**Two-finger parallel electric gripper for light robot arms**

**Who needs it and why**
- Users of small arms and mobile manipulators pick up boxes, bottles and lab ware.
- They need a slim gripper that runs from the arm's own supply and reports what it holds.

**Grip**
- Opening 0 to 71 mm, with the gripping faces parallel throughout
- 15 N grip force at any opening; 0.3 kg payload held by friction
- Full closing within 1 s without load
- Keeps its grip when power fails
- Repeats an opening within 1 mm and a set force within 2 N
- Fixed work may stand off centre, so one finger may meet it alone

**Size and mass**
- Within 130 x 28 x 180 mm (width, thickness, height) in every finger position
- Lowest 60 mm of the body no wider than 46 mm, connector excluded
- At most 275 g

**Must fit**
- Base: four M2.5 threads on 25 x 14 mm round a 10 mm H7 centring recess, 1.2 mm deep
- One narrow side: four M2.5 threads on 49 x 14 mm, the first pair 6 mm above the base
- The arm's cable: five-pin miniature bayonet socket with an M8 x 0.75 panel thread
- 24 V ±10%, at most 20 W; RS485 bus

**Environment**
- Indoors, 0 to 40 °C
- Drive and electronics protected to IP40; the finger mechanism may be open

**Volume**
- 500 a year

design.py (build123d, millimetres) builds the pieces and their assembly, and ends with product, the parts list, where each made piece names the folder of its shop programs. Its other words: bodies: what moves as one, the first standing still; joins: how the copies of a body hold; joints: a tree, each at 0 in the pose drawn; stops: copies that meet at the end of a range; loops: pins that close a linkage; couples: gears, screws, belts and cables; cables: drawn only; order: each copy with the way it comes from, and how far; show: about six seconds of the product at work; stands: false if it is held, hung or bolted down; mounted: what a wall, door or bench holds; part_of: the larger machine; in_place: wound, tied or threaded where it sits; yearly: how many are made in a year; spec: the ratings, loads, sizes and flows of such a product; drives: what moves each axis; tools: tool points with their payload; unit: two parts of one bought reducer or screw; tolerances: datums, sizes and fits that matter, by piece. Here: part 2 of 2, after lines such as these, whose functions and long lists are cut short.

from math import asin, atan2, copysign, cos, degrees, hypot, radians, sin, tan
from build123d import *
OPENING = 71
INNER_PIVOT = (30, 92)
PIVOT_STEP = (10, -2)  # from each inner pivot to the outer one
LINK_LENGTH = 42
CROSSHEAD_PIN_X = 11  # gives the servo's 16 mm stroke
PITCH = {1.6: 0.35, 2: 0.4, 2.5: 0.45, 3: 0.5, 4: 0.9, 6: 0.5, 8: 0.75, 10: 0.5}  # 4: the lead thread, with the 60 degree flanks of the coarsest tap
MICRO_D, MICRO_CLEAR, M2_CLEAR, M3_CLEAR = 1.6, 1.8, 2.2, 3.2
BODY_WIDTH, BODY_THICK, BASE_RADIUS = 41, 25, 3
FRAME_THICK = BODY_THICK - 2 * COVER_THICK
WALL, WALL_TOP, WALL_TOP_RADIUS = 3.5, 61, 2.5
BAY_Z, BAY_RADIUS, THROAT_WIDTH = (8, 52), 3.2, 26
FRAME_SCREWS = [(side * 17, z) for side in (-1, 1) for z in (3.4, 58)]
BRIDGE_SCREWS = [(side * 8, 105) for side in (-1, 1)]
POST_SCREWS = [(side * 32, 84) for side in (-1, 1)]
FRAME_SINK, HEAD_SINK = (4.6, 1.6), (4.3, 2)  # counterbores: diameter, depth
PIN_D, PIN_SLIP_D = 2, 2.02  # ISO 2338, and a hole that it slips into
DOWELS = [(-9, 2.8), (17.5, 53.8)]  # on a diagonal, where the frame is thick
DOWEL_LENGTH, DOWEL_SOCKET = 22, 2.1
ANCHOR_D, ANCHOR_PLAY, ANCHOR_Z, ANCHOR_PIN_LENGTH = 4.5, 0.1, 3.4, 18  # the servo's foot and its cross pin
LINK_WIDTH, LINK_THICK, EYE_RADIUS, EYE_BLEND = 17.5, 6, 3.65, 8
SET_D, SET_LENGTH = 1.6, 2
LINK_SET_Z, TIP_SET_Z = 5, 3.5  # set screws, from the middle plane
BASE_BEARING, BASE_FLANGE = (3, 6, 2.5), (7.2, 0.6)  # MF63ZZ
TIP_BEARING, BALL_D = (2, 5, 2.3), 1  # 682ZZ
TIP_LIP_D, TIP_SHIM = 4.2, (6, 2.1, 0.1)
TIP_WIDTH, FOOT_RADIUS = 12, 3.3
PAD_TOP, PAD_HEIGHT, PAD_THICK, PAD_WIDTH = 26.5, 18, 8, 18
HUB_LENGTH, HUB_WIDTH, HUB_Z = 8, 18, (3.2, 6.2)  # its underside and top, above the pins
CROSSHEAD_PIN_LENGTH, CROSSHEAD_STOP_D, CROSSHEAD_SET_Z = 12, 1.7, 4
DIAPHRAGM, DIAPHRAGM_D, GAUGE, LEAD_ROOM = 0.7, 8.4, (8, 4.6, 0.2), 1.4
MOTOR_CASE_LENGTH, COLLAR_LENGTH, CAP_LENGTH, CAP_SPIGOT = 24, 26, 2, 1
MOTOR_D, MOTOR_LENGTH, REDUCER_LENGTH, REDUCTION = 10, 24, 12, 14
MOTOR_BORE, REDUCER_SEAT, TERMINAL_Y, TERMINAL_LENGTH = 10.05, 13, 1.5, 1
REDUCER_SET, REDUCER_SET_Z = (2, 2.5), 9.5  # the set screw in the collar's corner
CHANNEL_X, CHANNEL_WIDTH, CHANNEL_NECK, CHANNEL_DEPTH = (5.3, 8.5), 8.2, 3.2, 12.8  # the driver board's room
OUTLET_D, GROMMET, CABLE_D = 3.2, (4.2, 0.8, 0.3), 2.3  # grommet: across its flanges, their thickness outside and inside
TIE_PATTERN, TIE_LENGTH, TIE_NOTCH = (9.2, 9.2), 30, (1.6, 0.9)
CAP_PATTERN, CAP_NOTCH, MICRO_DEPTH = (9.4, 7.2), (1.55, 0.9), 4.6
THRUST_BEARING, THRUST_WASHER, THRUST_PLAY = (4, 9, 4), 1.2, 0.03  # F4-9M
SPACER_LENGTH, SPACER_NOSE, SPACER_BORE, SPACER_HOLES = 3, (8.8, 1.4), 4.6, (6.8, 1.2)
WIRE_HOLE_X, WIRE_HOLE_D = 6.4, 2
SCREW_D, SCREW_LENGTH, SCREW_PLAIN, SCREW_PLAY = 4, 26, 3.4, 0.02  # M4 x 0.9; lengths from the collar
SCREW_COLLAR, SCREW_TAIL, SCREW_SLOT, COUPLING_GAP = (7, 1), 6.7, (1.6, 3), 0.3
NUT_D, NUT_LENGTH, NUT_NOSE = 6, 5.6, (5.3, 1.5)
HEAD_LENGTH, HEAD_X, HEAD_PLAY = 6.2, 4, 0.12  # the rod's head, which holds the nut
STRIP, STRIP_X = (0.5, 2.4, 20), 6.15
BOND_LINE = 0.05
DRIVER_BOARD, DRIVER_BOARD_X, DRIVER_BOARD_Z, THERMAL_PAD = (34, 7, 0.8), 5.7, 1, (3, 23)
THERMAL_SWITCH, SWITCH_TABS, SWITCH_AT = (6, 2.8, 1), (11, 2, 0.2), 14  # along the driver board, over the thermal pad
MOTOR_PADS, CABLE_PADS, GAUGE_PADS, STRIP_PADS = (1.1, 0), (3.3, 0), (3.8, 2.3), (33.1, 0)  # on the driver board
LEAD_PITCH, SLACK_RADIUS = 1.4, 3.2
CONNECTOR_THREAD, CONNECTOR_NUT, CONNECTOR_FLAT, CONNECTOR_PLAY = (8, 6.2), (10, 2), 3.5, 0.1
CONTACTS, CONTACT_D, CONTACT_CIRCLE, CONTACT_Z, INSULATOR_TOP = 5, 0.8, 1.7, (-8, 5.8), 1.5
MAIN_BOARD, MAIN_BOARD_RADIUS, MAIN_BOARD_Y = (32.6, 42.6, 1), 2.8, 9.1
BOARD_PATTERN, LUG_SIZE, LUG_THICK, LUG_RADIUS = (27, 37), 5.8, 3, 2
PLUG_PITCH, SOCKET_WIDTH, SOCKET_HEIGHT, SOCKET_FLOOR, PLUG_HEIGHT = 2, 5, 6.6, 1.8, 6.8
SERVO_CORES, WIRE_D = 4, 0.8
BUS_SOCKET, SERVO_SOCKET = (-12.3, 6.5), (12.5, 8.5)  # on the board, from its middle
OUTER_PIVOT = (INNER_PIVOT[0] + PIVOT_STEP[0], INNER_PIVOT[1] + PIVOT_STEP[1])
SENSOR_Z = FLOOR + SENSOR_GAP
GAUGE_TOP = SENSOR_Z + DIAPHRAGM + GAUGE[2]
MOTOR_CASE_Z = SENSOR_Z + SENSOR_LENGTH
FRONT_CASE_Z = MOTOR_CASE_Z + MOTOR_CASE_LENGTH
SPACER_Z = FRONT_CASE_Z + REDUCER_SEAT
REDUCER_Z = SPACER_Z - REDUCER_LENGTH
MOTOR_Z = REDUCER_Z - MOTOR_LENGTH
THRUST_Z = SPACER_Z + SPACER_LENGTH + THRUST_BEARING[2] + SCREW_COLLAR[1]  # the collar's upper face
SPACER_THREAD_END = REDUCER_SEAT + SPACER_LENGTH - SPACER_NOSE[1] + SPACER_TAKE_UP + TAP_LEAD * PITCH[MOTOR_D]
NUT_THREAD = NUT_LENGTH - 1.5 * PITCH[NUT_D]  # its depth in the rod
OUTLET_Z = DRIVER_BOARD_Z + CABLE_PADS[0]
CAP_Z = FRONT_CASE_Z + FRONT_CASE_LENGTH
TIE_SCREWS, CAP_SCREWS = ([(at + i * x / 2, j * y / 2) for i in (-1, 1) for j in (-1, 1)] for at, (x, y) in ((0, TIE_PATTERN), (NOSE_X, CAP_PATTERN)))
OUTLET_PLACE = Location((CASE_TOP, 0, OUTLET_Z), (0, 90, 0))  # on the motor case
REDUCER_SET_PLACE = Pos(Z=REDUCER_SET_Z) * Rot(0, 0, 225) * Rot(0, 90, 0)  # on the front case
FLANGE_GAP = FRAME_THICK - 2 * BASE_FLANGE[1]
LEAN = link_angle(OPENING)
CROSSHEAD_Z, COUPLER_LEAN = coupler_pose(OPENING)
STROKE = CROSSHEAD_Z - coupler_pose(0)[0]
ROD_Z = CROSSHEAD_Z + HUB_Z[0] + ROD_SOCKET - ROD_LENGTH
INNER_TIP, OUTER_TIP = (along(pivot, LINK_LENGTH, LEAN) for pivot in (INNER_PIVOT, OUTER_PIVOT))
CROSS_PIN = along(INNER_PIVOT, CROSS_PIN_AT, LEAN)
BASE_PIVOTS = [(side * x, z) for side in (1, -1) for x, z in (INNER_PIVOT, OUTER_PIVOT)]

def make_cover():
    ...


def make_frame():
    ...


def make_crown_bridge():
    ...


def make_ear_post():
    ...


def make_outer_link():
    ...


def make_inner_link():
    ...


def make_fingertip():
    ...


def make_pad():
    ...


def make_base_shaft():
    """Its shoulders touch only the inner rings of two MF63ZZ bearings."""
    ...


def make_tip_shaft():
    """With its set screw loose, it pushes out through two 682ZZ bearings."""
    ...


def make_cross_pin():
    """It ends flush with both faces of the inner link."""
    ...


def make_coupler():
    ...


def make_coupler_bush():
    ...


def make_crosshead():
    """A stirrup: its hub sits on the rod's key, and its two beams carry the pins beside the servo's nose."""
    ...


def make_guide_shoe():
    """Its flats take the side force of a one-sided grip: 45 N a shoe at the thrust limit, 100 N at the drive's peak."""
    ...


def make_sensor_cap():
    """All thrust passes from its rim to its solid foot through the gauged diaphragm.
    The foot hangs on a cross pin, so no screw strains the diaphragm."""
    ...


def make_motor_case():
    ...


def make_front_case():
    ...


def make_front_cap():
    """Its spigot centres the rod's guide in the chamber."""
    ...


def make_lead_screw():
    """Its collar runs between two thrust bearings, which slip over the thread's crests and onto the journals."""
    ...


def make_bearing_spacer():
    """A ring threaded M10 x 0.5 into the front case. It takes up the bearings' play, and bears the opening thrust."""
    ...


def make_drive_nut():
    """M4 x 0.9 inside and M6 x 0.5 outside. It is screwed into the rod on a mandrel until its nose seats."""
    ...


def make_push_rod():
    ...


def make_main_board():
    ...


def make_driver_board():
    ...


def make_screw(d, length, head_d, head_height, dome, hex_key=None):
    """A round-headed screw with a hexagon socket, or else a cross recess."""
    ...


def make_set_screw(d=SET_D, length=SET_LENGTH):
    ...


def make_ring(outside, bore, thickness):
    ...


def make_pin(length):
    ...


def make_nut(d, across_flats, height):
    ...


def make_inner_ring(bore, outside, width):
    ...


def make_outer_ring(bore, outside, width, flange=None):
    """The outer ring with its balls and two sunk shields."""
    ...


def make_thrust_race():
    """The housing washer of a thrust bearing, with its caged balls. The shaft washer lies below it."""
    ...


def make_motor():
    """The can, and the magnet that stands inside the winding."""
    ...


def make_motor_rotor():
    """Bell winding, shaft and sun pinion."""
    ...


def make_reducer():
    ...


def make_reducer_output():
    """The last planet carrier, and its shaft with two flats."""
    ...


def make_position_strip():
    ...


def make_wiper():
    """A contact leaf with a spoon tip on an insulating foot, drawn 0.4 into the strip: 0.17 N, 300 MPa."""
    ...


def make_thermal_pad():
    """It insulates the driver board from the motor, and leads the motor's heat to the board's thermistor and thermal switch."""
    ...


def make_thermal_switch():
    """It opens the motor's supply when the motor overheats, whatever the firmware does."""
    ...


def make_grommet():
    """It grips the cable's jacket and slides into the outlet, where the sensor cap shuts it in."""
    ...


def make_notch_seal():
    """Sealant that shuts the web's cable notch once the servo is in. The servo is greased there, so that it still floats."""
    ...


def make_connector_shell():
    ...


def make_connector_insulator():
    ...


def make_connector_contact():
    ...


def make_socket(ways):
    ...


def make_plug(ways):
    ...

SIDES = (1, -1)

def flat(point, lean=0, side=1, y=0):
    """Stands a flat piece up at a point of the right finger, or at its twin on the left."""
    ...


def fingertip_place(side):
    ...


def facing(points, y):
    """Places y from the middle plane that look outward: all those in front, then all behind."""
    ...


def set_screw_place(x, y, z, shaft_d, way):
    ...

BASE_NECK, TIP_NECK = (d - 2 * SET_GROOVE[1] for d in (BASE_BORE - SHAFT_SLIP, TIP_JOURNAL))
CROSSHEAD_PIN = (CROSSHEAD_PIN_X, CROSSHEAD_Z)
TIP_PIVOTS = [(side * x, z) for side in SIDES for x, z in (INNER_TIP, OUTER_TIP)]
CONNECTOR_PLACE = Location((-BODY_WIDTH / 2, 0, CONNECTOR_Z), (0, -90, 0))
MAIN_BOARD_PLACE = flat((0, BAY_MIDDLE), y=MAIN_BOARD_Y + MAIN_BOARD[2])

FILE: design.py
DRIVER_PLACE = Plane((DRIVER_BOARD_X, 0, MOTOR_CASE_Z + DRIVER_BOARD_Z), x_dir=(0, 0, 1), z_dir=(1, 0, 0)).location
BUS_PLACE, SERVO_PLACE = (MAIN_BOARD_PLACE * Pos(*at, MAIN_BOARD[2]) for at in (BUS_SOCKET, SERVO_SOCKET))
THRUST_PLACES = [Location((0, 0, THRUST_Z - SCREW_COLLAR[1]), (180, 0, 0)), Pos(Z=THRUST_Z)]

if __name__ == "__main__":
    cover, post = make_cover(), make_ear_post()
    inner_link, outer_link, fingertip, pad = make_inner_link(), make_outer_link(), make_fingertip(), make_pad()
    base_shaft, tip_shaft = make_base_shaft(), make_tip_shaft()
    coupler, bush, shoe = make_coupler(), make_coupler_bush(), make_guide_shoe()
    base_outer, base_inner = make_outer_ring(*BASE_BEARING, BASE_FLANGE), make_inner_ring(*BASE_BEARING)
    tip_outer, tip_inner = make_outer_ring(*TIP_BEARING), make_inner_ring(*TIP_BEARING)
    thrust_outer, thrust_inner = make_thrust_race(), make_ring(THRUST_BEARING[1] - 0.2, THRUST_BEARING[0], THRUST_WASHER)
    frame_screw, head_screw = make_screw(2, 6, 3.8, 1.3, 0.9, 1.3), make_screw(2, 5, 3, 0.8, 0.2, 1.5)
    tie_screw, cap_screw = make_screw(MICRO_D, TIE_LENGTH, 3, 1.6, 0.15, 1.5), make_screw(MICRO_D, 5, 2.8, 0.8, 0.3)
    board_screw, set_screw, contact = make_screw(2, 4, 3.5, 0.9, 0.3), make_set_screw(), make_connector_contact()
    dowel, cross_pin, crosshead_pin, shim = make_pin(DOWEL_LENGTH), make_cross_pin(), make_pin(CROSSHEAD_PIN_LENGTH), make_ring(*TIP_SHIM)
    assembly = Compound(children=[
        flat((0, 0)) * make_frame(),  # Frame-1
        *[Rot(0, 0, turn) * flat((0, 0), y=-FRAME_THICK / 2) * cover for turn in (0, 180)],  # Cover
        flat((0, 0)) * make_crown_bridge(),  # Crown bridge-1
        *[flat(at) * post for at in POST_SCREWS],  # Ear post
        *[flat(at, y=DOWEL_LENGTH / 2) * dowel for at in DOWELS],  # Dowel
        *[place * frame_screw for place in facing(FRAME_SCREWS, BODY_THICK / 2 - FRAME_SINK[1])],  # Frame screw
        *[place * head_screw for place in facing(BRIDGE_SCREWS + POST_SCREWS, BODY_THICK / 2 - HEAD_SINK[1])],  # Head screw
        *[flat(INNER_PIVOT, LEAN, side) * inner_link for side in SIDES],  # Inner link
        *[flat(OUTER_PIVOT, LEAN, side) * outer_link for side in SIDES],  # Outer link
        *[fingertip_place(side) * fingertip for side in SIDES],  # Fingertip
        *[fingertip_place(side) * pad for side in SIDES],  # Pad
        *[flat(at) * base_shaft for at in BASE_PIVOTS],  # Base shaft
        *[flat(at) * tip_shaft for at in TIP_PIVOTS],  # Tip shaft
        *[place * base_outer for place in facing(BASE_PIVOTS, FLANGE_GAP / 2)],  # Base bearing outer ring
        *[place * base_inner for place in facing(BASE_PIVOTS, FLANGE_GAP / 2)],  # Base bearing inner ring
        *[place * tip_outer for place in facing(TIP_PIVOTS, LINK_WIDTH / 2 - TIP_BEARING[2])],  # Tip bearing outer ring
        *[place * tip_inner for place in facing(TIP_PIVOTS, LINK_WIDTH / 2 - TIP_BEARING[2])],  # Tip bearing inner ring
        *[place * shim for place in facing(TIP_PIVOTS, TIP_WIDTH / 2)],  # Tip shim
        *[flat(pivot, LEAN, side) * set_screw_place(0, 0, LINK_SET_Z, BASE_NECK, -side) * set_screw
          for side in SIDES for pivot in (INNER_PIVOT, OUTER_PIVOT)],  # Link set screw
        *[fingertip_place(side) * set_screw_place(*at, TIP_SET_Z, TIP_NECK, way) * set_screw
          for side in SIDES for at, way in (((0, 0), -1), (PIVOT_STEP, 1))],  # Tip set screw
        *[flat(CROSS_PIN, LEAN, side) * set_screw_place(0, 0, LINK_SET_Z, PIN_D, -side) * set_screw for side in SIDES],  # Pin set screw
        *[flat(CROSS_PIN, 0, side) * cross_pin for side in SIDES],  # Cross pin
        *[Rot(0, 0, turn) * flat(CROSSHEAD_PIN, COUPLER_LEAN) * coupler for turn in (0, 180)],  # Coupler
        *[flat(at, 0, side) * bush for at in (CROSSHEAD_PIN, CROSS_PIN) for side in SIDES],  # Coupler bush
        flat((0, CROSSHEAD_Z)) * make_crosshead(),  # Crosshead-1
        *[flat(CROSSHEAD_PIN, 0, side, CROSSHEAD_PIN_LENGTH / 2) * crosshead_pin for side in SIDES],  # Crosshead pin
        *[Pos(side * CROSSHEAD_PIN_X, -CROSSHEAD_SET_Z, CROSSHEAD_Z + PIN_D / 2 + SET_LENGTH) * set_screw for side in SIDES],  # Crosshead set screw
        *[place * shoe for place in facing([(0, CROSSHEAD_Z)], HUB_WIDTH / 2)],  # Guide shoe
        Pos(Z=CROSSHEAD_Z + HUB_Z[1]) * make_screw(3, 6, 5.7, 1.65, 1.4, 2),  # Rod screw-1
        Pos(Z=ROD_Z) * make_push_rod(),  # Push rod-1
        Pos(Z=ROD_Z) * make_drive_nut(),  # Drive nut-1
        Pos(HEAD_X, 0, ROD_Z) * make_wiper(),  # Wiper-1
        Pos(STRIP_X, 0, CAP_Z - BOND_LINE) * make_position_strip(),  # Position strip-1
        Pos(Z=CAP_Z) * make_front_cap(),  # Front cap-1
        *[Pos(x, y, CAP_Z + CAP_LENGTH - CAP_NOTCH[1]) * cap_screw for x, y in CAP_SCREWS],  # Cap screw
        Pos(Z=FRONT_CASE_Z) * make_front_case(),  # Front case-1
        Pos(Z=THRUST_Z) * make_lead_screw(),  # Lead screw-1
        *[place * thrust_outer for place in THRUST_PLACES],  # Screw bearing outer ring
        *[place * thrust_inner for place in THRUST_PLACES],  # Screw bearing inner ring
        Pos(Z=SPACER_Z) * make_bearing_spacer(),  # Bearing spacer-1
        Pos(Z=REDUCER_Z) * make_reducer(),  # Reducer-1
        Pos(Z=SPACER_Z) * make_reducer_output(),  # Reducer output-1
        Pos(Z=FRONT_CASE_Z) * REDUCER_SET_PLACE * Pos(Z=MOTOR_D / 2 + REDUCER_SET[1]) * make_set_screw(*REDUCER_SET),  # Reducer set screw-1
        Pos(Z=REDUCER_Z) * make_motor(),  # Motor-1
        Pos(Z=REDUCER_Z) * make_motor_rotor(),  # Motor rotor-1
        Pos(Z=MOTOR_CASE_Z) * make_motor_case(),  # Motor case-1
        Pos(Z=MOTOR_Z) * make_thermal_pad(),  # Thermal pad-1
        DRIVER_PLACE * make_driver_board(),  # Driver board-1
        DRIVER_PLACE * Pos(SWITCH_AT, 0, DRIVER_BOARD[2]) * make_thermal_switch(),  # Thermal switch-1
        Pos(Z=MOTOR_CASE_Z) * OUTLET_PLACE * make_grommet(),  # Grommet-1
        Pos(Z=SENSOR_Z) * make_sensor_cap(),  # Sensor cap-1
        Pos(Z=SENSOR_Z + DIAPHRAGM) * make_ring(*GAUGE),  # Strain gauge-1
        *[Location((x, y, SENSOR_Z + TIE_NOTCH[1]), (180, 0, 0)) * tie_screw for x, y in TIE_SCREWS],  # Tie screw
        flat((0, ANCHOR_Z), y=ANCHOR_PIN_LENGTH / 2) * make_pin(ANCHOR_PIN_LENGTH),  # Anchor pin-1
        Pos(Z=BAY_Z[1]) * make_notch_seal(),  # Notch seal-1
        MAIN_BOARD_PLACE * make_main_board(),  # Main board-1
        *[MAIN_BOARD_PLACE * place * Rot(180, 0, 0) * board_screw for place in GridLocations(*BOARD_PATTERN, 2, 2)],  # Board screw
        BUS_PLACE * make_socket(CONTACTS),  # Bus socket-1
        BUS_PLACE * Pos(Z=SOCKET_FLOOR) * make_plug(CONTACTS),  # Bus plug-1
        SERVO_PLACE * make_socket(SERVO_CORES),  # Servo socket-1
        SERVO_PLACE * Pos(Z=SOCKET_FLOOR) * make_plug(SERVO_CORES),  # Servo plug-1
        CONNECTOR_PLACE * make_connector_shell(),  # Connector shell-1
        CONNECTOR_PLACE * make_connector_insulator(),  # Connector insulator-1
        *[CONNECTOR_PLACE * place * contact for place in PolarLocations(CONTACT_CIRCLE, CONTACTS)],  # Connector contact
        CONNECTOR_PLACE * Pos(Z=-WALL - CONNECTOR_NUT[1]) * make_nut(CONNECTOR_THREAD[0], *CONNECTOR_NUT),  # Connector nut-1
    ])


# Product

def made(folder, material, finish, **more):
    return {"folder": folder, "material": material, "finish": finish, **more}


def bought(name, material, finish, grams, **more):
    return {"bought": name, "material": material, "finish": finish, "grams": grams, **more}


def thread(male, d, start, end):
    return [{"male": male, "d": d, "pitch": PITCH[d], "from": [0, 0, start], "to": [0, 0, end]}]


def copies(name, *numbers):
    return [f"{name}-{n}" for n in numbers]


def put(what, way, travel):
    return {"put": [what] if isinstance(what, str) else what, "from": way, "travel": travel}


def group(name, first, *steps):
    return {"group": name, "steps": [{"put": [first]}, *steps]}


def bearing(kind, n):
    return [f"{kind} bearing outer ring-{n}", f"{kind} bearing inner ring-{n}"]


def pivot_at(point, side):
    return {"at": [side * point[0], 0, point[1]], "axis": [0, side, 0]}


def cable(d, colour, *stations):
    return {"d": d, "finish": f"{colour} plastic", "through": [["housing", list(at), way] for at, way in stations]}


def on_driver(x, y, z=DRIVER_BOARD[2]):
    return tuple((DRIVER_PLACE * Pos(x, y, z)).position)


RIGHT, LEFT, REAR, FRONT, TOP, BELOW = [1, 0, 0], [-1, 0, 0], [0, 1, 0], [0, -1, 0], [0, 0, 1], [0, 0, -1]
# Each finger: its name, side, copy number, and the numbers of its inner and outer pivots
FINGERS = [("right", 1, 1, 1, 2), ("left", -1, 2, 3, 4)]


def finger_bodies(name, side, n, inner, outer):
    def link(k):
        return [f"Base shaft-{k}", f"Link set screw-{k}", *copies("Base bearing inner ring", k, k + 4), *copies("Tip bearing outer ring", k, k + 4)]

    return {
        f"{name} inner link": [f"Inner link-{n}", f"Cross pin-{n}", f"Pin set screw-{n}", *link(inner)],
        f"{name} outer link": [f"Outer link-{n}", *link(outer)],
        f"{name} fingertip": [f"Fingertip-{n}", f"Pad-{n}", *copies("Tip shaft", inner, outer), *copies("Tip set screw", inner, outer),
                              *[f"{kind}-{k}" for kind in ("Tip bearing inner ring", "Tip shim") for k in (inner, outer, inner + 4, outer + 4)]],
        f"{name} coupler": [f"Coupler-{n}", *copies("Coupler bush", n, n + 2)],
    }


def finger_joints(name, side, *_):
    return [
        {"name": f"{name} inner pivot", "type": "hinge", "on": "housing", "moves": f"{name} inner link", **pivot_at(INNER_PIVOT, side)},
        {"name": f"{name} outer pivot", "type": "hinge", "on": "housing", "moves": f"{name} outer link", **pivot_at(OUTER_PIVOT, side)},
        {"name": f"{name} tip pivot", "type": "hinge", "on": f"{name} inner link", "moves": f"{name} fingertip", **pivot_at(INNER_TIP, side)},
        {"name": f"{name} coupler pivot", "type": "hinge", "on": "rod", "moves": f"{name} coupler", **pivot_at(CROSSHEAD_PIN, side)},
    ]


def finger_loops(name, side, *_):
    return [
        {"between": [f"{name} coupler", f"{name} inner link"], **pivot_at(CROSS_PIN, side)},
        {"between": [f"{name} outer link", f"{name} fingertip"], **pivot_at(OUTER_TIP, side)},
    ]


def finger_joins(name, side, n, inner, outer):
    joins = [[f"Pad-{n}", f"Fingertip-{n}", "glue"]]  # its tail stays unbonded over the inner set screw
    joins += [[bush, f"Coupler-{n}", "press"] for bush in copies("Coupler bush", n, n + 2)]
    for k, link in ((inner, f"Inner link-{n}"), (outer, f"Outer link-{n}")):
        for ring in (k, k + 4):
            joins += [[f"Base bearing inner ring-{ring}", f"Base shaft-{k}", "press"], [f"Tip bearing outer ring-{ring}", link, "press"]]
    return joins


def link_inside(side):
    return [-side * cos(radians(LEAN)), 0, sin(radians(LEAN))]


def finger_groups(name, side, n, inner, outer):
    return [
        group(f"{name} coupler", f"Coupler-{n}", put(copies("Coupler bush", n, n + 2), FRONT, 8)),
        *[group(f"{name} {kind.lower()} link", f"{kind} link-{n}", put(f"Base shaft-{k}", FRONT, 25), put(f"Link set screw-{k}", link_inside(side), 6),
                *[put(bearing(end, k + behind), way, 8) for end in ("Base", "Tip") for behind, way in ((0, FRONT), (4, REAR))])
          for kind, k in (("Inner", inner), ("Outer", outer))],
    ]


def finger_steps(name, side, n, inner, outer):
    """Each link stands in its seat in the rear cover before anything is pinned to it."""
    return [
        put(f"@{name} inner link", FRONT, 26),
        put(f"@{name} coupler", [side * sin(radians(COUPLER_LEAN)), 0, cos(radians(COUPLER_LEAN))], 42),
        put(f"Crosshead pin-{n}", FRONT, 20),
        put(f"Crosshead set screw-{n}", TOP, 6),
        put(f"Cross pin-{n}", FRONT, 22),
        put(f"Pin set screw-{n}", link_inside(side), 6),
        put(f"@{name} outer link", FRONT, 26),
        put(f"Fingertip-{n}", TOP, 20),
        put(copies("Tip shim", inner, outer, inner + 4, outer + 4), TOP, 10),  # slid in edgeways, between fingertip and fork
        put(copies("Tip shaft", inner, outer), FRONT, 22),
        put(f"Tip set screw-{inner}", [-side, 0, 0], 8),
        put(f"Tip set screw-{outer}", [side, 0, 0], 8),
        put(f"Pad-{n}", TOP, 35),
    ]


def bus_wire(k, colour):
    """From cup k of the connector up beside the servo, and over into way k of the bus plug."""
    cup = (CONNECTOR_PLACE * Rot(0, 0, 360 * k / CONTACTS) * Pos(CONTACT_CIRCLE, 0, CONTACT_Z[0])).position
    way = (BUS_PLACE * Pos(0, (k - 2) * PLUG_PITCH, SOCKET_FLOOR + PLUG_HEIGHT)).position
    bow = (cup + way) / 2 + Vector(5 * WIRE_D, -(5 + k) * WIRE_D, 0)
    return cable(WIRE_D, colour, (cup, RIGHT), (bow, [-0.4, -0.4, 1]), (way, REAR))


BLACK, STEEL, SILVER = "#2b2c2f anodised aluminium", "stainless steel", "aluminium"
AL6061, AL7075, SS303 = "aluminium 6061-T6", "aluminium 7075-T6", "stainless steel 303"
GEARMOTOR = "coreless DC motor 10 x 24, 8 V 2 A peak, 4.5 ohm, 4.3 mNm/A, with planetary reducer 14:1, 35 mNm rated, 60 mNm peak"
CONNECTOR = "five-pin miniature circular bayonet connector M8, 30 V 3 A"
BUS_PAIR, SERVO_PAIR = (f"JST PH {ways}-way keyed header and plug, 2 A" for ways in (CONTACTS, SERVO_CORES))
BEARINGS = [
    ("Base", "flanged ball bearing MF63ZZ 3x6x2.5", 0.26, 0.09),
    ("Tip", "ball bearing 682ZZ 2x5x2.3", 0.15, 0.05),
    ("Screw", "thrust ball bearing F4-9M 4x9x4", 0.7, 0.4),
]

product = {
    "name": "Two-finger parallel linkage electric gripper",
    "yearly": 500,
    "pieces": {
        "Frame": made("frame", AL6061, BLACK),
        "Cover": made("cover", AL6061, BLACK),
        "Crown bridge": made("crown_bridge", AL6061, BLACK),
        "Ear post": made("ear_post", AL6061, BLACK),
        "Inner link": made("inner_link", AL7075, BLACK),
        "Outer link": made("outer_link", AL7075, BLACK),
        "Fingertip": made("fingertip", AL7075, BLACK),
        "Pad": made("pad", "rubber NBR", "#3d3e40 rubber"),
        "Base shaft": made("base_shaft", SS303, STEEL),
        "Tip shaft": made("tip_shaft", SS303, STEEL),
        "Cross pin": made("cross_pin", SS303, STEEL),
        "Coupler": made("coupler", AL7075, BLACK),
        "Coupler bush": made("coupler_bush", "phosphor bronze", "bronze"),
        "Crosshead": made("crosshead", AL7075, BLACK),
        "Guide shoe": made("guide_shoe", "acetal (POM)", "white plastic"),
        "Push rod": made("push_rod", SS303, STEEL, threads=thread(False, NUT_D, 0, NUT_THREAD)),
        "Drive nut": made("drive_nut", "phosphor bronze", "bronze", threads=thread(False, SCREW_D, 0, NUT_LENGTH) + thread(True, NUT_D, 0, NUT_LENGTH - NUT_NOSE[1])),
        "Lead screw": made("lead_screw", SS303, STEEL, threads=thread(True, SCREW_D, SCREW_PLAIN, SCREW_LENGTH)),
        "Bearing spacer": made("bearing_spacer", SS303, STEEL, threads=thread(True, MOTOR_D, 0, SPACER_LENGTH - SPACER_NOSE[1])),
        "Front cap": made("front_cap", AL6061, SILVER),
        "Front case": made("front_case", AL6061, SILVER, threads=thread(False, MOTOR_D, REDUCER_SEAT, SPACER_THREAD_END)),
        "Motor case": made("motor_case", AL6061, SILVER),
        "Sensor cap": made("sensor_cap", AL7075, SILVER),
        "Main board": made("main_board", "FR4", "green"),
        "Driver board": made("driver_board", "FR4", "blue"),
        "Motor": bought(GEARMOTOR, "steel", "nickel", 9),
        "Motor rotor": bought(GEARMOTOR, "copper", "copper", 1.8),
        "Reducer": bought(GEARMOTOR, "steel", "steel", 4),
        "Reducer output": bought(GEARMOTOR, "steel", "steel", 1.6),
        "Position strip": bought("linear potentiometer strip 10 kohm, 18 mm travel, 3.3 V", "FR4", "green plastic", 0.05),
        "Wiper": bought("potentiometer wiper contact leaf on insulating foot", "phosphor bronze", "gold", 0.01, flexible=True),
        "Strain gauge": bought("diaphragm strain gauge, full bridge 1 kohm, 3.3 V", "polyimide", "#c8862d plastic", 0.01),
        "Thermal pad": bought("self-adhesive insulating thermal pad 3 x 23 x 1", "silicone", "grey rubber", 0.15),
        "Thermal switch": bought("miniature bimetal thermal cut-off 11 x 2.8 x 1, opens at 85 C, 9 V DC", "PBT", "black plastic", 0.1),
        "Grommet": bought("slide-in strain relief grommet for 2.3 cable", "rubber", "black rubber", 0.04),
        "Notch seal": bought("neutral-cure silicone sealant, non-slump", "silicone", "black rubber", 0.05),
        "Tip shim": bought("PTFE shim washer 2.1 x 6 x 0.1", "PTFE", "black plastic", 0.005),
        "Connector shell": bought(CONNECTOR, "brass", "chrome", 2.5, threads=thread(True, 8, 0, -CONNECTOR_THREAD[1])),
        "Connector insulator": bought(CONNECTOR, "PBT", "black plastic", 0.3),
        "Connector contact": bought(CONNECTOR, "brass", "gold", 0.06),
        "Connector nut": bought("panel nut M8x0.75, 10 across flats", "brass", "chrome", 0.6, threads=thread(False, 8, 0, CONNECTOR_NUT[1])),
        "Bus socket": bought(BUS_PAIR, "PA6", "ivory plastic", 0.6),
        "Bus plug": bought(BUS_PAIR, "PA6", "white plastic", 0.3),
        "Servo socket": bought(SERVO_PAIR, "PA6", "ivory plastic", 0.5),
        "Servo plug": bought(SERVO_PAIR, "PA6", "white plastic", 0.25),
        **{f"{kind} bearing outer ring": bought(name, "bearing steel", STEEL, grams) for kind, name, grams, _ in BEARINGS},
        **{f"{kind} bearing inner ring": bought(name, "bearing steel", STEEL, grams) for kind, name, _, grams in BEARINGS},
        "Frame screw": bought("button head socket screw M2x6", "steel", "#5c5c5c steel", 0.22, threads=thread(True, 2, 0, -6)),
        "Head screw": bought("small low head socket screw M2x5", "steel", "blackened steel", 0.15, threads=thread(True, 2, 0, -5)),
        "Tie screw": {"bought": f"ISO4762 M{MICRO_D}x{TIE_LENGTH}"},
        "Cap screw": bought("precision pan screw JIS B1111 M1.6x5", "steel", STEEL, 0.1, threads=thread(True, MICRO_D, 0, -5)),
        "Link set screw": {"bought": "ISO4026 M1.6x2"},
        "Tip set screw": {"bought": "ISO4026 M1.6x2"},
        "Pin set screw": {"bought": "ISO4026 M1.6x2"},
        "Crosshead set screw": {"bought": "ISO4026 M1.6x2"},
        "Reducer set screw": {"bought": "ISO4026 M2x2.5"},
        "Board screw": bought("precision pan screw JIS B1111 M2x4", "steel", STEEL, 0.13, threads=thread(True, 2, 0, -4)),
        "Rod screw": {"bought": "ISO7380 M3x6"},
        "Anchor pin": {"bought": "ISO2338 2x18"},
        "Dowel": {"bought": "ISO2338 2x22"},
        "Crosshead pin": {"bought": "ISO2338 2x12"},
    },
    "bodies": {
        "housing": ["Frame-1"],
        "rod": ["Push rod-1", "Drive nut-1", "Wiper-1", "Crosshead-1", "Rod screw-1", *copies("Guide shoe", 1, 2),
                *copies("Crosshead pin", 1, 2), *copies("Crosshead set screw", 1, 2)],
        "lead screw": ["Lead screw-1", "Reducer output-1", *copies("Screw bearing inner ring", 1, 2)],
        "rotor": ["Motor rotor-1"],
        **{name: members for finger in FINGERS for name, members in finger_bodies(*finger).items()},
    },

    # Every screw and nut goes in with medium thread locker. The bearing spacer is set to 20 N of preload.
    # Lead thread, thrust bearings, rod key and coupler bushes get synthetic grease with PTFE (NLGI 2); the rod's bore is its store.
    # The base bearings stay on their links; their flanges keep them between the covers.
    # The tip bearings have no stop outward: they are pressed in with high-strength retaining compound, in seats wiped with activator.
    "joins": [
        *[join for finger in FINGERS for join in finger_joins(*finger)],
        *[[dowel, "Frame-1", "press"] for dowel in ("Dowel-1", "Dowel-2", "Anchor pin-1")],  # m6 in H7, both drawn at their nominal size
        *[[shoe, "Crosshead-1", "press"] for shoe in copies("Guide shoe", 1, 2)],
        ["Bearing spacer-1", "Front case-1", "glue"],  # thread locker keeps its setting
        ["Wiper-1", "Push rod-1", "glue"],
        ["Position strip-1", "Front case-1", "glue"],
        ["Thermal pad-1", "Motor-1", "glue"],
        ["Driver board-1", "Thermal pad-1", "glue"],
        ["Thermal switch-1", "Driver board-1", "solder"],
        ["Strain gauge-1", "Sensor cap-1", "glue"],
        ["Notch seal-1", "Frame-1", "glue"],
        ["Connector insulator-1", "Connector shell-1", "crimp"],
        *[[contact, "Connector insulator-1", "press"] for contact in copies("Connector contact", 1, 2, 3, 4, 5)],
        ["Bus socket-1", "Main board-1", "solder"],
        ["Servo socket-1", "Main board-1", "solder"],
    ],
    # The tip bearings' seats are drawn at the middle of N7.
    "tolerances": {link: {"features": [{"at": [0, LINK_LENGTH, way * (LINK_WIDTH - TIP_BEARING[2]) / 2], "size": "JS7"} for way in (1, -1)]}
                   for link in ("Inner link", "Outer link")},
    "joints": [
        {"name": "grip", "type": "slide", "on": "housing", "moves": "rod", "at": [0, 0, CAP_Z], "axis": TOP, "range": [-STROKE, 0]},
        {"name": "lead screw", "type": "hinge", "on": "housing", "moves": "lead screw", "at": [0, 0, THRUST_Z], "axis": TOP},
        {"name": "rotor", "type": "hinge", "on": "housing", "moves": "rotor", "at": [0, 0, REDUCER_Z], "axis": TOP},
        *[joint for finger in FINGERS for joint in finger_joints(*finger)],
    ],
    "loops": [loop for finger in FINGERS for loop in finger_loops(*finger)],
    "couples": [
        {"follows": "lead screw", "drive": "grip", "ratio": -360 / PITCH[SCREW_D], "between": ["Lead screw-1", "Drive nut-1"]},
        {"follows": "rotor", "drive": "lead screw", "ratio": REDUCTION, "between": ["Motor rotor-1", "Reducer output-1"], "unit": True},
    ],
    "stops": [
        {"joint": "grip", "at": 0, "between": ["Guide shoe-1", "Cover-1"]},
        {"joint": "grip", "at": -STROKE, "between": ["Pad-1", "Pad-2"]},
    ],
    # 15 N at the pads takes 40 to 78 N on the rod, by the opening, and 81 N with the pivots' friction.
    # 85 N takes 33 mNm on the greased screw (friction 0.12): 2.9 mNm and 0.7 A at the motor, which loses 2 W and gives 11 mm/s.
    # 18 mm/s is the speed without load: 1200 rpm at the screw. The driver's 1.1 A limit is 53 mNm, or 84 N at twice that friction;
    # the gauge ends a move about 4 N above what a 15 N grip takes: at 45 N open, 85 N at 25 mm opening and 76 N closed.
    # The servo is laid out for peaks of 100 N, against a static rating of 640 N for each thrust bearing.
    # There is no brake: the screw's lead angle of 4.8 degrees locks it, and the motor rests once the work is gripped.
    "drives": [{"joint": "grip", "by": ["Motor-1", "Motor rotor-1"], "rated": 85, "peak": 100, "speed": 18}],
    "tools": [{"on": "Pad-1", "at": [OPENING / 2, 0, INNER_TIP[1] + PAD_TOP - PAD_HEIGHT / 2], "payload_kg": 0.3}],
    # Rails: 24 V, 0.7 A peak, from the connector through five wires to J1 of the main board;
    #   8 V, 1.1 A, from its converter U1 through fuse F2 (1.5 A), J2 (2 A) and the servo cable to the driver board;
    #   3.3 V, 30 mA, from a regulator on each board.
    # Servo cable, pin to pin from J2 of the main board to J1 of the driver board: 1 commands, 2 replies, 3 ground, 4 the 8 V rail.
    # Motor: H-bridge Q1 to Q4 of the driver board, with gate driver U1, by the red and blue leads. At rest it would draw 1.7 A;
    #   U3 reads shunt R4 and chops that to 1.1 A, and stops the motor on a stall or when thermistor R6 passes 80 C.
    #   The thermal switch lies between the 8 V rail and the bridge, and opens at 85 C without U3.
    # Position strip: ADC of the driver's U3, by the grey three-core lead.
    # Strain gauge: amplifier U4 of the driver board, by the yellow four-core lead.
    # RS485: transceiver U4 of the main board, by the white and green wires. The stop is a bus command.
    "cables": [
        *[bus_wire(k, colour) for k, colour in enumerate(("black", "red", "white", "green", "black"))],
        cable(CABLE_D, "black",
              (on_driver(*CABLE_PADS), RIGHT),
              ((CHANNEL_X[1] + 0.3, 0, MOTOR_CASE_Z + OUTLET_Z), RIGHT),
              ((15.8, -3.5, 19.9), [0, -0.5, 0.87]),
              ((13.7, -7.1, 31.5), [-0.17, 0, 1]),
              ((SERVO_PLACE * Pos(Z=SOCKET_FLOOR + PLUG_HEIGHT)).position, REAR)),
        *[cable(0.6, colour,
                ((0.5, way * TERMINAL_Y, MOTOR_Z - 0.7), [1, 0, -0.1]),
                ((4.7, way * LEAD_PITCH / 2, MOTOR_Z - 1.4), RIGHT),
                (on_driver(MOTOR_PADS[0], -way * LEAD_PITCH / 2, DRIVER_BOARD[2] + 0.3), TOP)) for way, colour in ((1, "red"), (-1, "blue"))],
        # 12 mm of slack, which folds into the channel over the board, lets this lead be soldered before the cases close.
        cable(0.5, "grey",
              ((STRIP_X - 0.25, 0, CAP_Z - BOND_LINE - STRIP[2]), BELOW),
              ((WIRE_HOLE_X, 0, THRUST_Z), BELOW),
              ((WIRE_HOLE_X, 0, FRONT_CASE_Z + CHANNEL_DEPTH), BELOW),
              (on_driver(*STRIP_PADS, DRIVER_BOARD[2] + 0.25), BELOW)),
        # A turn of slack in the sensor cap lets this lead be soldered before the cap goes on.
        cable(0.5, "yellow",
              ((SLACK_RADIUS, 0, GAUGE_TOP), [0, -1, 0.2]),
              ((0, -SLACK_RADIUS, GAUGE_TOP + 0.5), [-1, 0, 0.05]),
              ((-SLACK_RADIUS, 0, GAUGE_TOP + 0.7), [0, 1, 0.05]),
              ((0, SLACK_RADIUS, GAUGE_TOP + 0.9), RIGHT),
              ((4.8, 0, GAUGE_TOP + 1.1), [1, -0.5, 0]),
              (on_driver(0, GAUGE_PADS[1], 1.3), TOP),
              (on_driver(*GAUGE_PADS, DRIVER_BOARD[2] + 0.25), TOP)),
    ],
    "order": [
        group("spindle", "Lead screw-1", put(bearing("Screw", 1), BELOW, 10), put(bearing("Screw", 2), TOP, 30)),
        group("push rod", "Push rod-1", put("Drive nut-1", BELOW, 8), put("Wiper-1", RIGHT, 5)),
        group("force sensor", "Sensor cap-1", put("Strain gauge-1", TOP, 8)),
        # The thermal switch, the motor's leads, the gauge's lead and the servo cable are soldered to the driver board while it lies open.
        {"group": "geared motor", "steps": [{"put": ["Reducer-1", "Reducer output-1", "Motor-1", "Motor rotor-1"]},
                                            put("Thermal pad-1", RIGHT, 5), put("Driver board-1", RIGHT, 5), put("Thermal switch-1", RIGHT, 5)]},
        group("motor case", "Motor case-1", put("@geared motor", BELOW, 45), put("Grommet-1", BELOW, 8)),
        group("servo", "Front case-1",
              put("Position strip-1", TOP, 22),
              put("@spindle", BELOW, 50),
              put("Bearing spacer-1", BELOW, 18),
              put("@push rod", TOP, 10),
              put("Front cap-1", TOP, 26),
              put(copies("Cap screw", 1, 2, 3, 4), TOP, 30),
              put("@motor case", BELOW, 20),
              put("@force sensor", BELOW, 8),
              put(copies("Tie screw", 1, 2, 3, 4), BELOW, 36),
              put("Reducer set screw-1", [-1, -1, 0], 6)),
        *[built for finger in FINGERS for built in finger_groups(*finger)],
        group("crosshead", "Crosshead-1", put("Guide shoe-1", FRONT, 8), put("Guide shoe-2", REAR, 8)),
        group("main board", "Main board-1", put(["Bus socket-1", "Servo socket-1"], FRONT, 8)),
        group("front cover", "Cover-1", put(["Crown bridge-1", "Ear post-1", "Ear post-2"], REAR, 8), put(copies("Head screw", 1, 2, 3, 4), FRONT, 10)),
        {"put": ["Frame-1"]},
        put(copies("Dowel", 1, 2), FRONT, 25),
        put(["Connector shell-1", "Connector insulator-1", *copies("Connector contact", 1, 2, 3, 4, 5)], LEFT, 12),
        put("Connector nut-1", RIGHT, 8),  # an angle-head socket reaches it through the frame's open face
        put("@servo", TOP, 62),
        put("Anchor pin-1", FRONT, 22),
        {"put": ["Notch seal-1"], "in_place": "poured"},
        put("@main board", REAR, 14),
        put(copies("Board screw", 1, 2, 3, 4), REAR, 10),
        put(["Bus plug-1", "Servo plug-1"], FRONT, 20),
        put("@crosshead", TOP, 12),
        put("Rod screw-1", TOP, 14),
        put("Cover-2", REAR, 10),
        put(copies("Frame screw", 5, 6, 7, 8), REAR, 10),
        *[step for finger in FINGERS for step in finger_steps(*finger)],
        put("@front cover", FRONT, 26),
        put(copies("Frame screw", 1, 2, 3, 4), FRONT, 10),
        put(copies("Head screw", 5, 6, 7, 8), REAR, 10),
    ],
    "show": [
        {"move": {"grip": -STROKE}, "seconds": 1.3},
        {"move": {"grip": 0}, "seconds": 1.3},
        {"move": {"grip": -STROKE / 2}, "seconds": 1},
        {"move": {"grip": -STROKE}, "seconds": 1.1},
        {"move": {"grip": 0}, "seconds": 1.3},
    ],
    "stands": False,
    "mounted": ["Frame-1"],
    "part_of": "robot arm",
    "spec": {
        "size": [114.3, BODY_THICK, 158.3],
        "grams": 223,
        "volts": 24,
        "watts": 17,
        "ip": 40,  # the board's bay and the servo
        "mates": [["Frame-1", "M2.5"]],
        "loads": [{"on": "Pad-1", "newtons": 15, "way": RIGHT}, {"on": "Pad-2", "newtons": 15, "way": LEFT}],
        "work": [{"drive": "grip", "by": "motor", "out": "right inner pivot", "travel": 50, "newtons": 1200, "rated": 85}],
    },
}
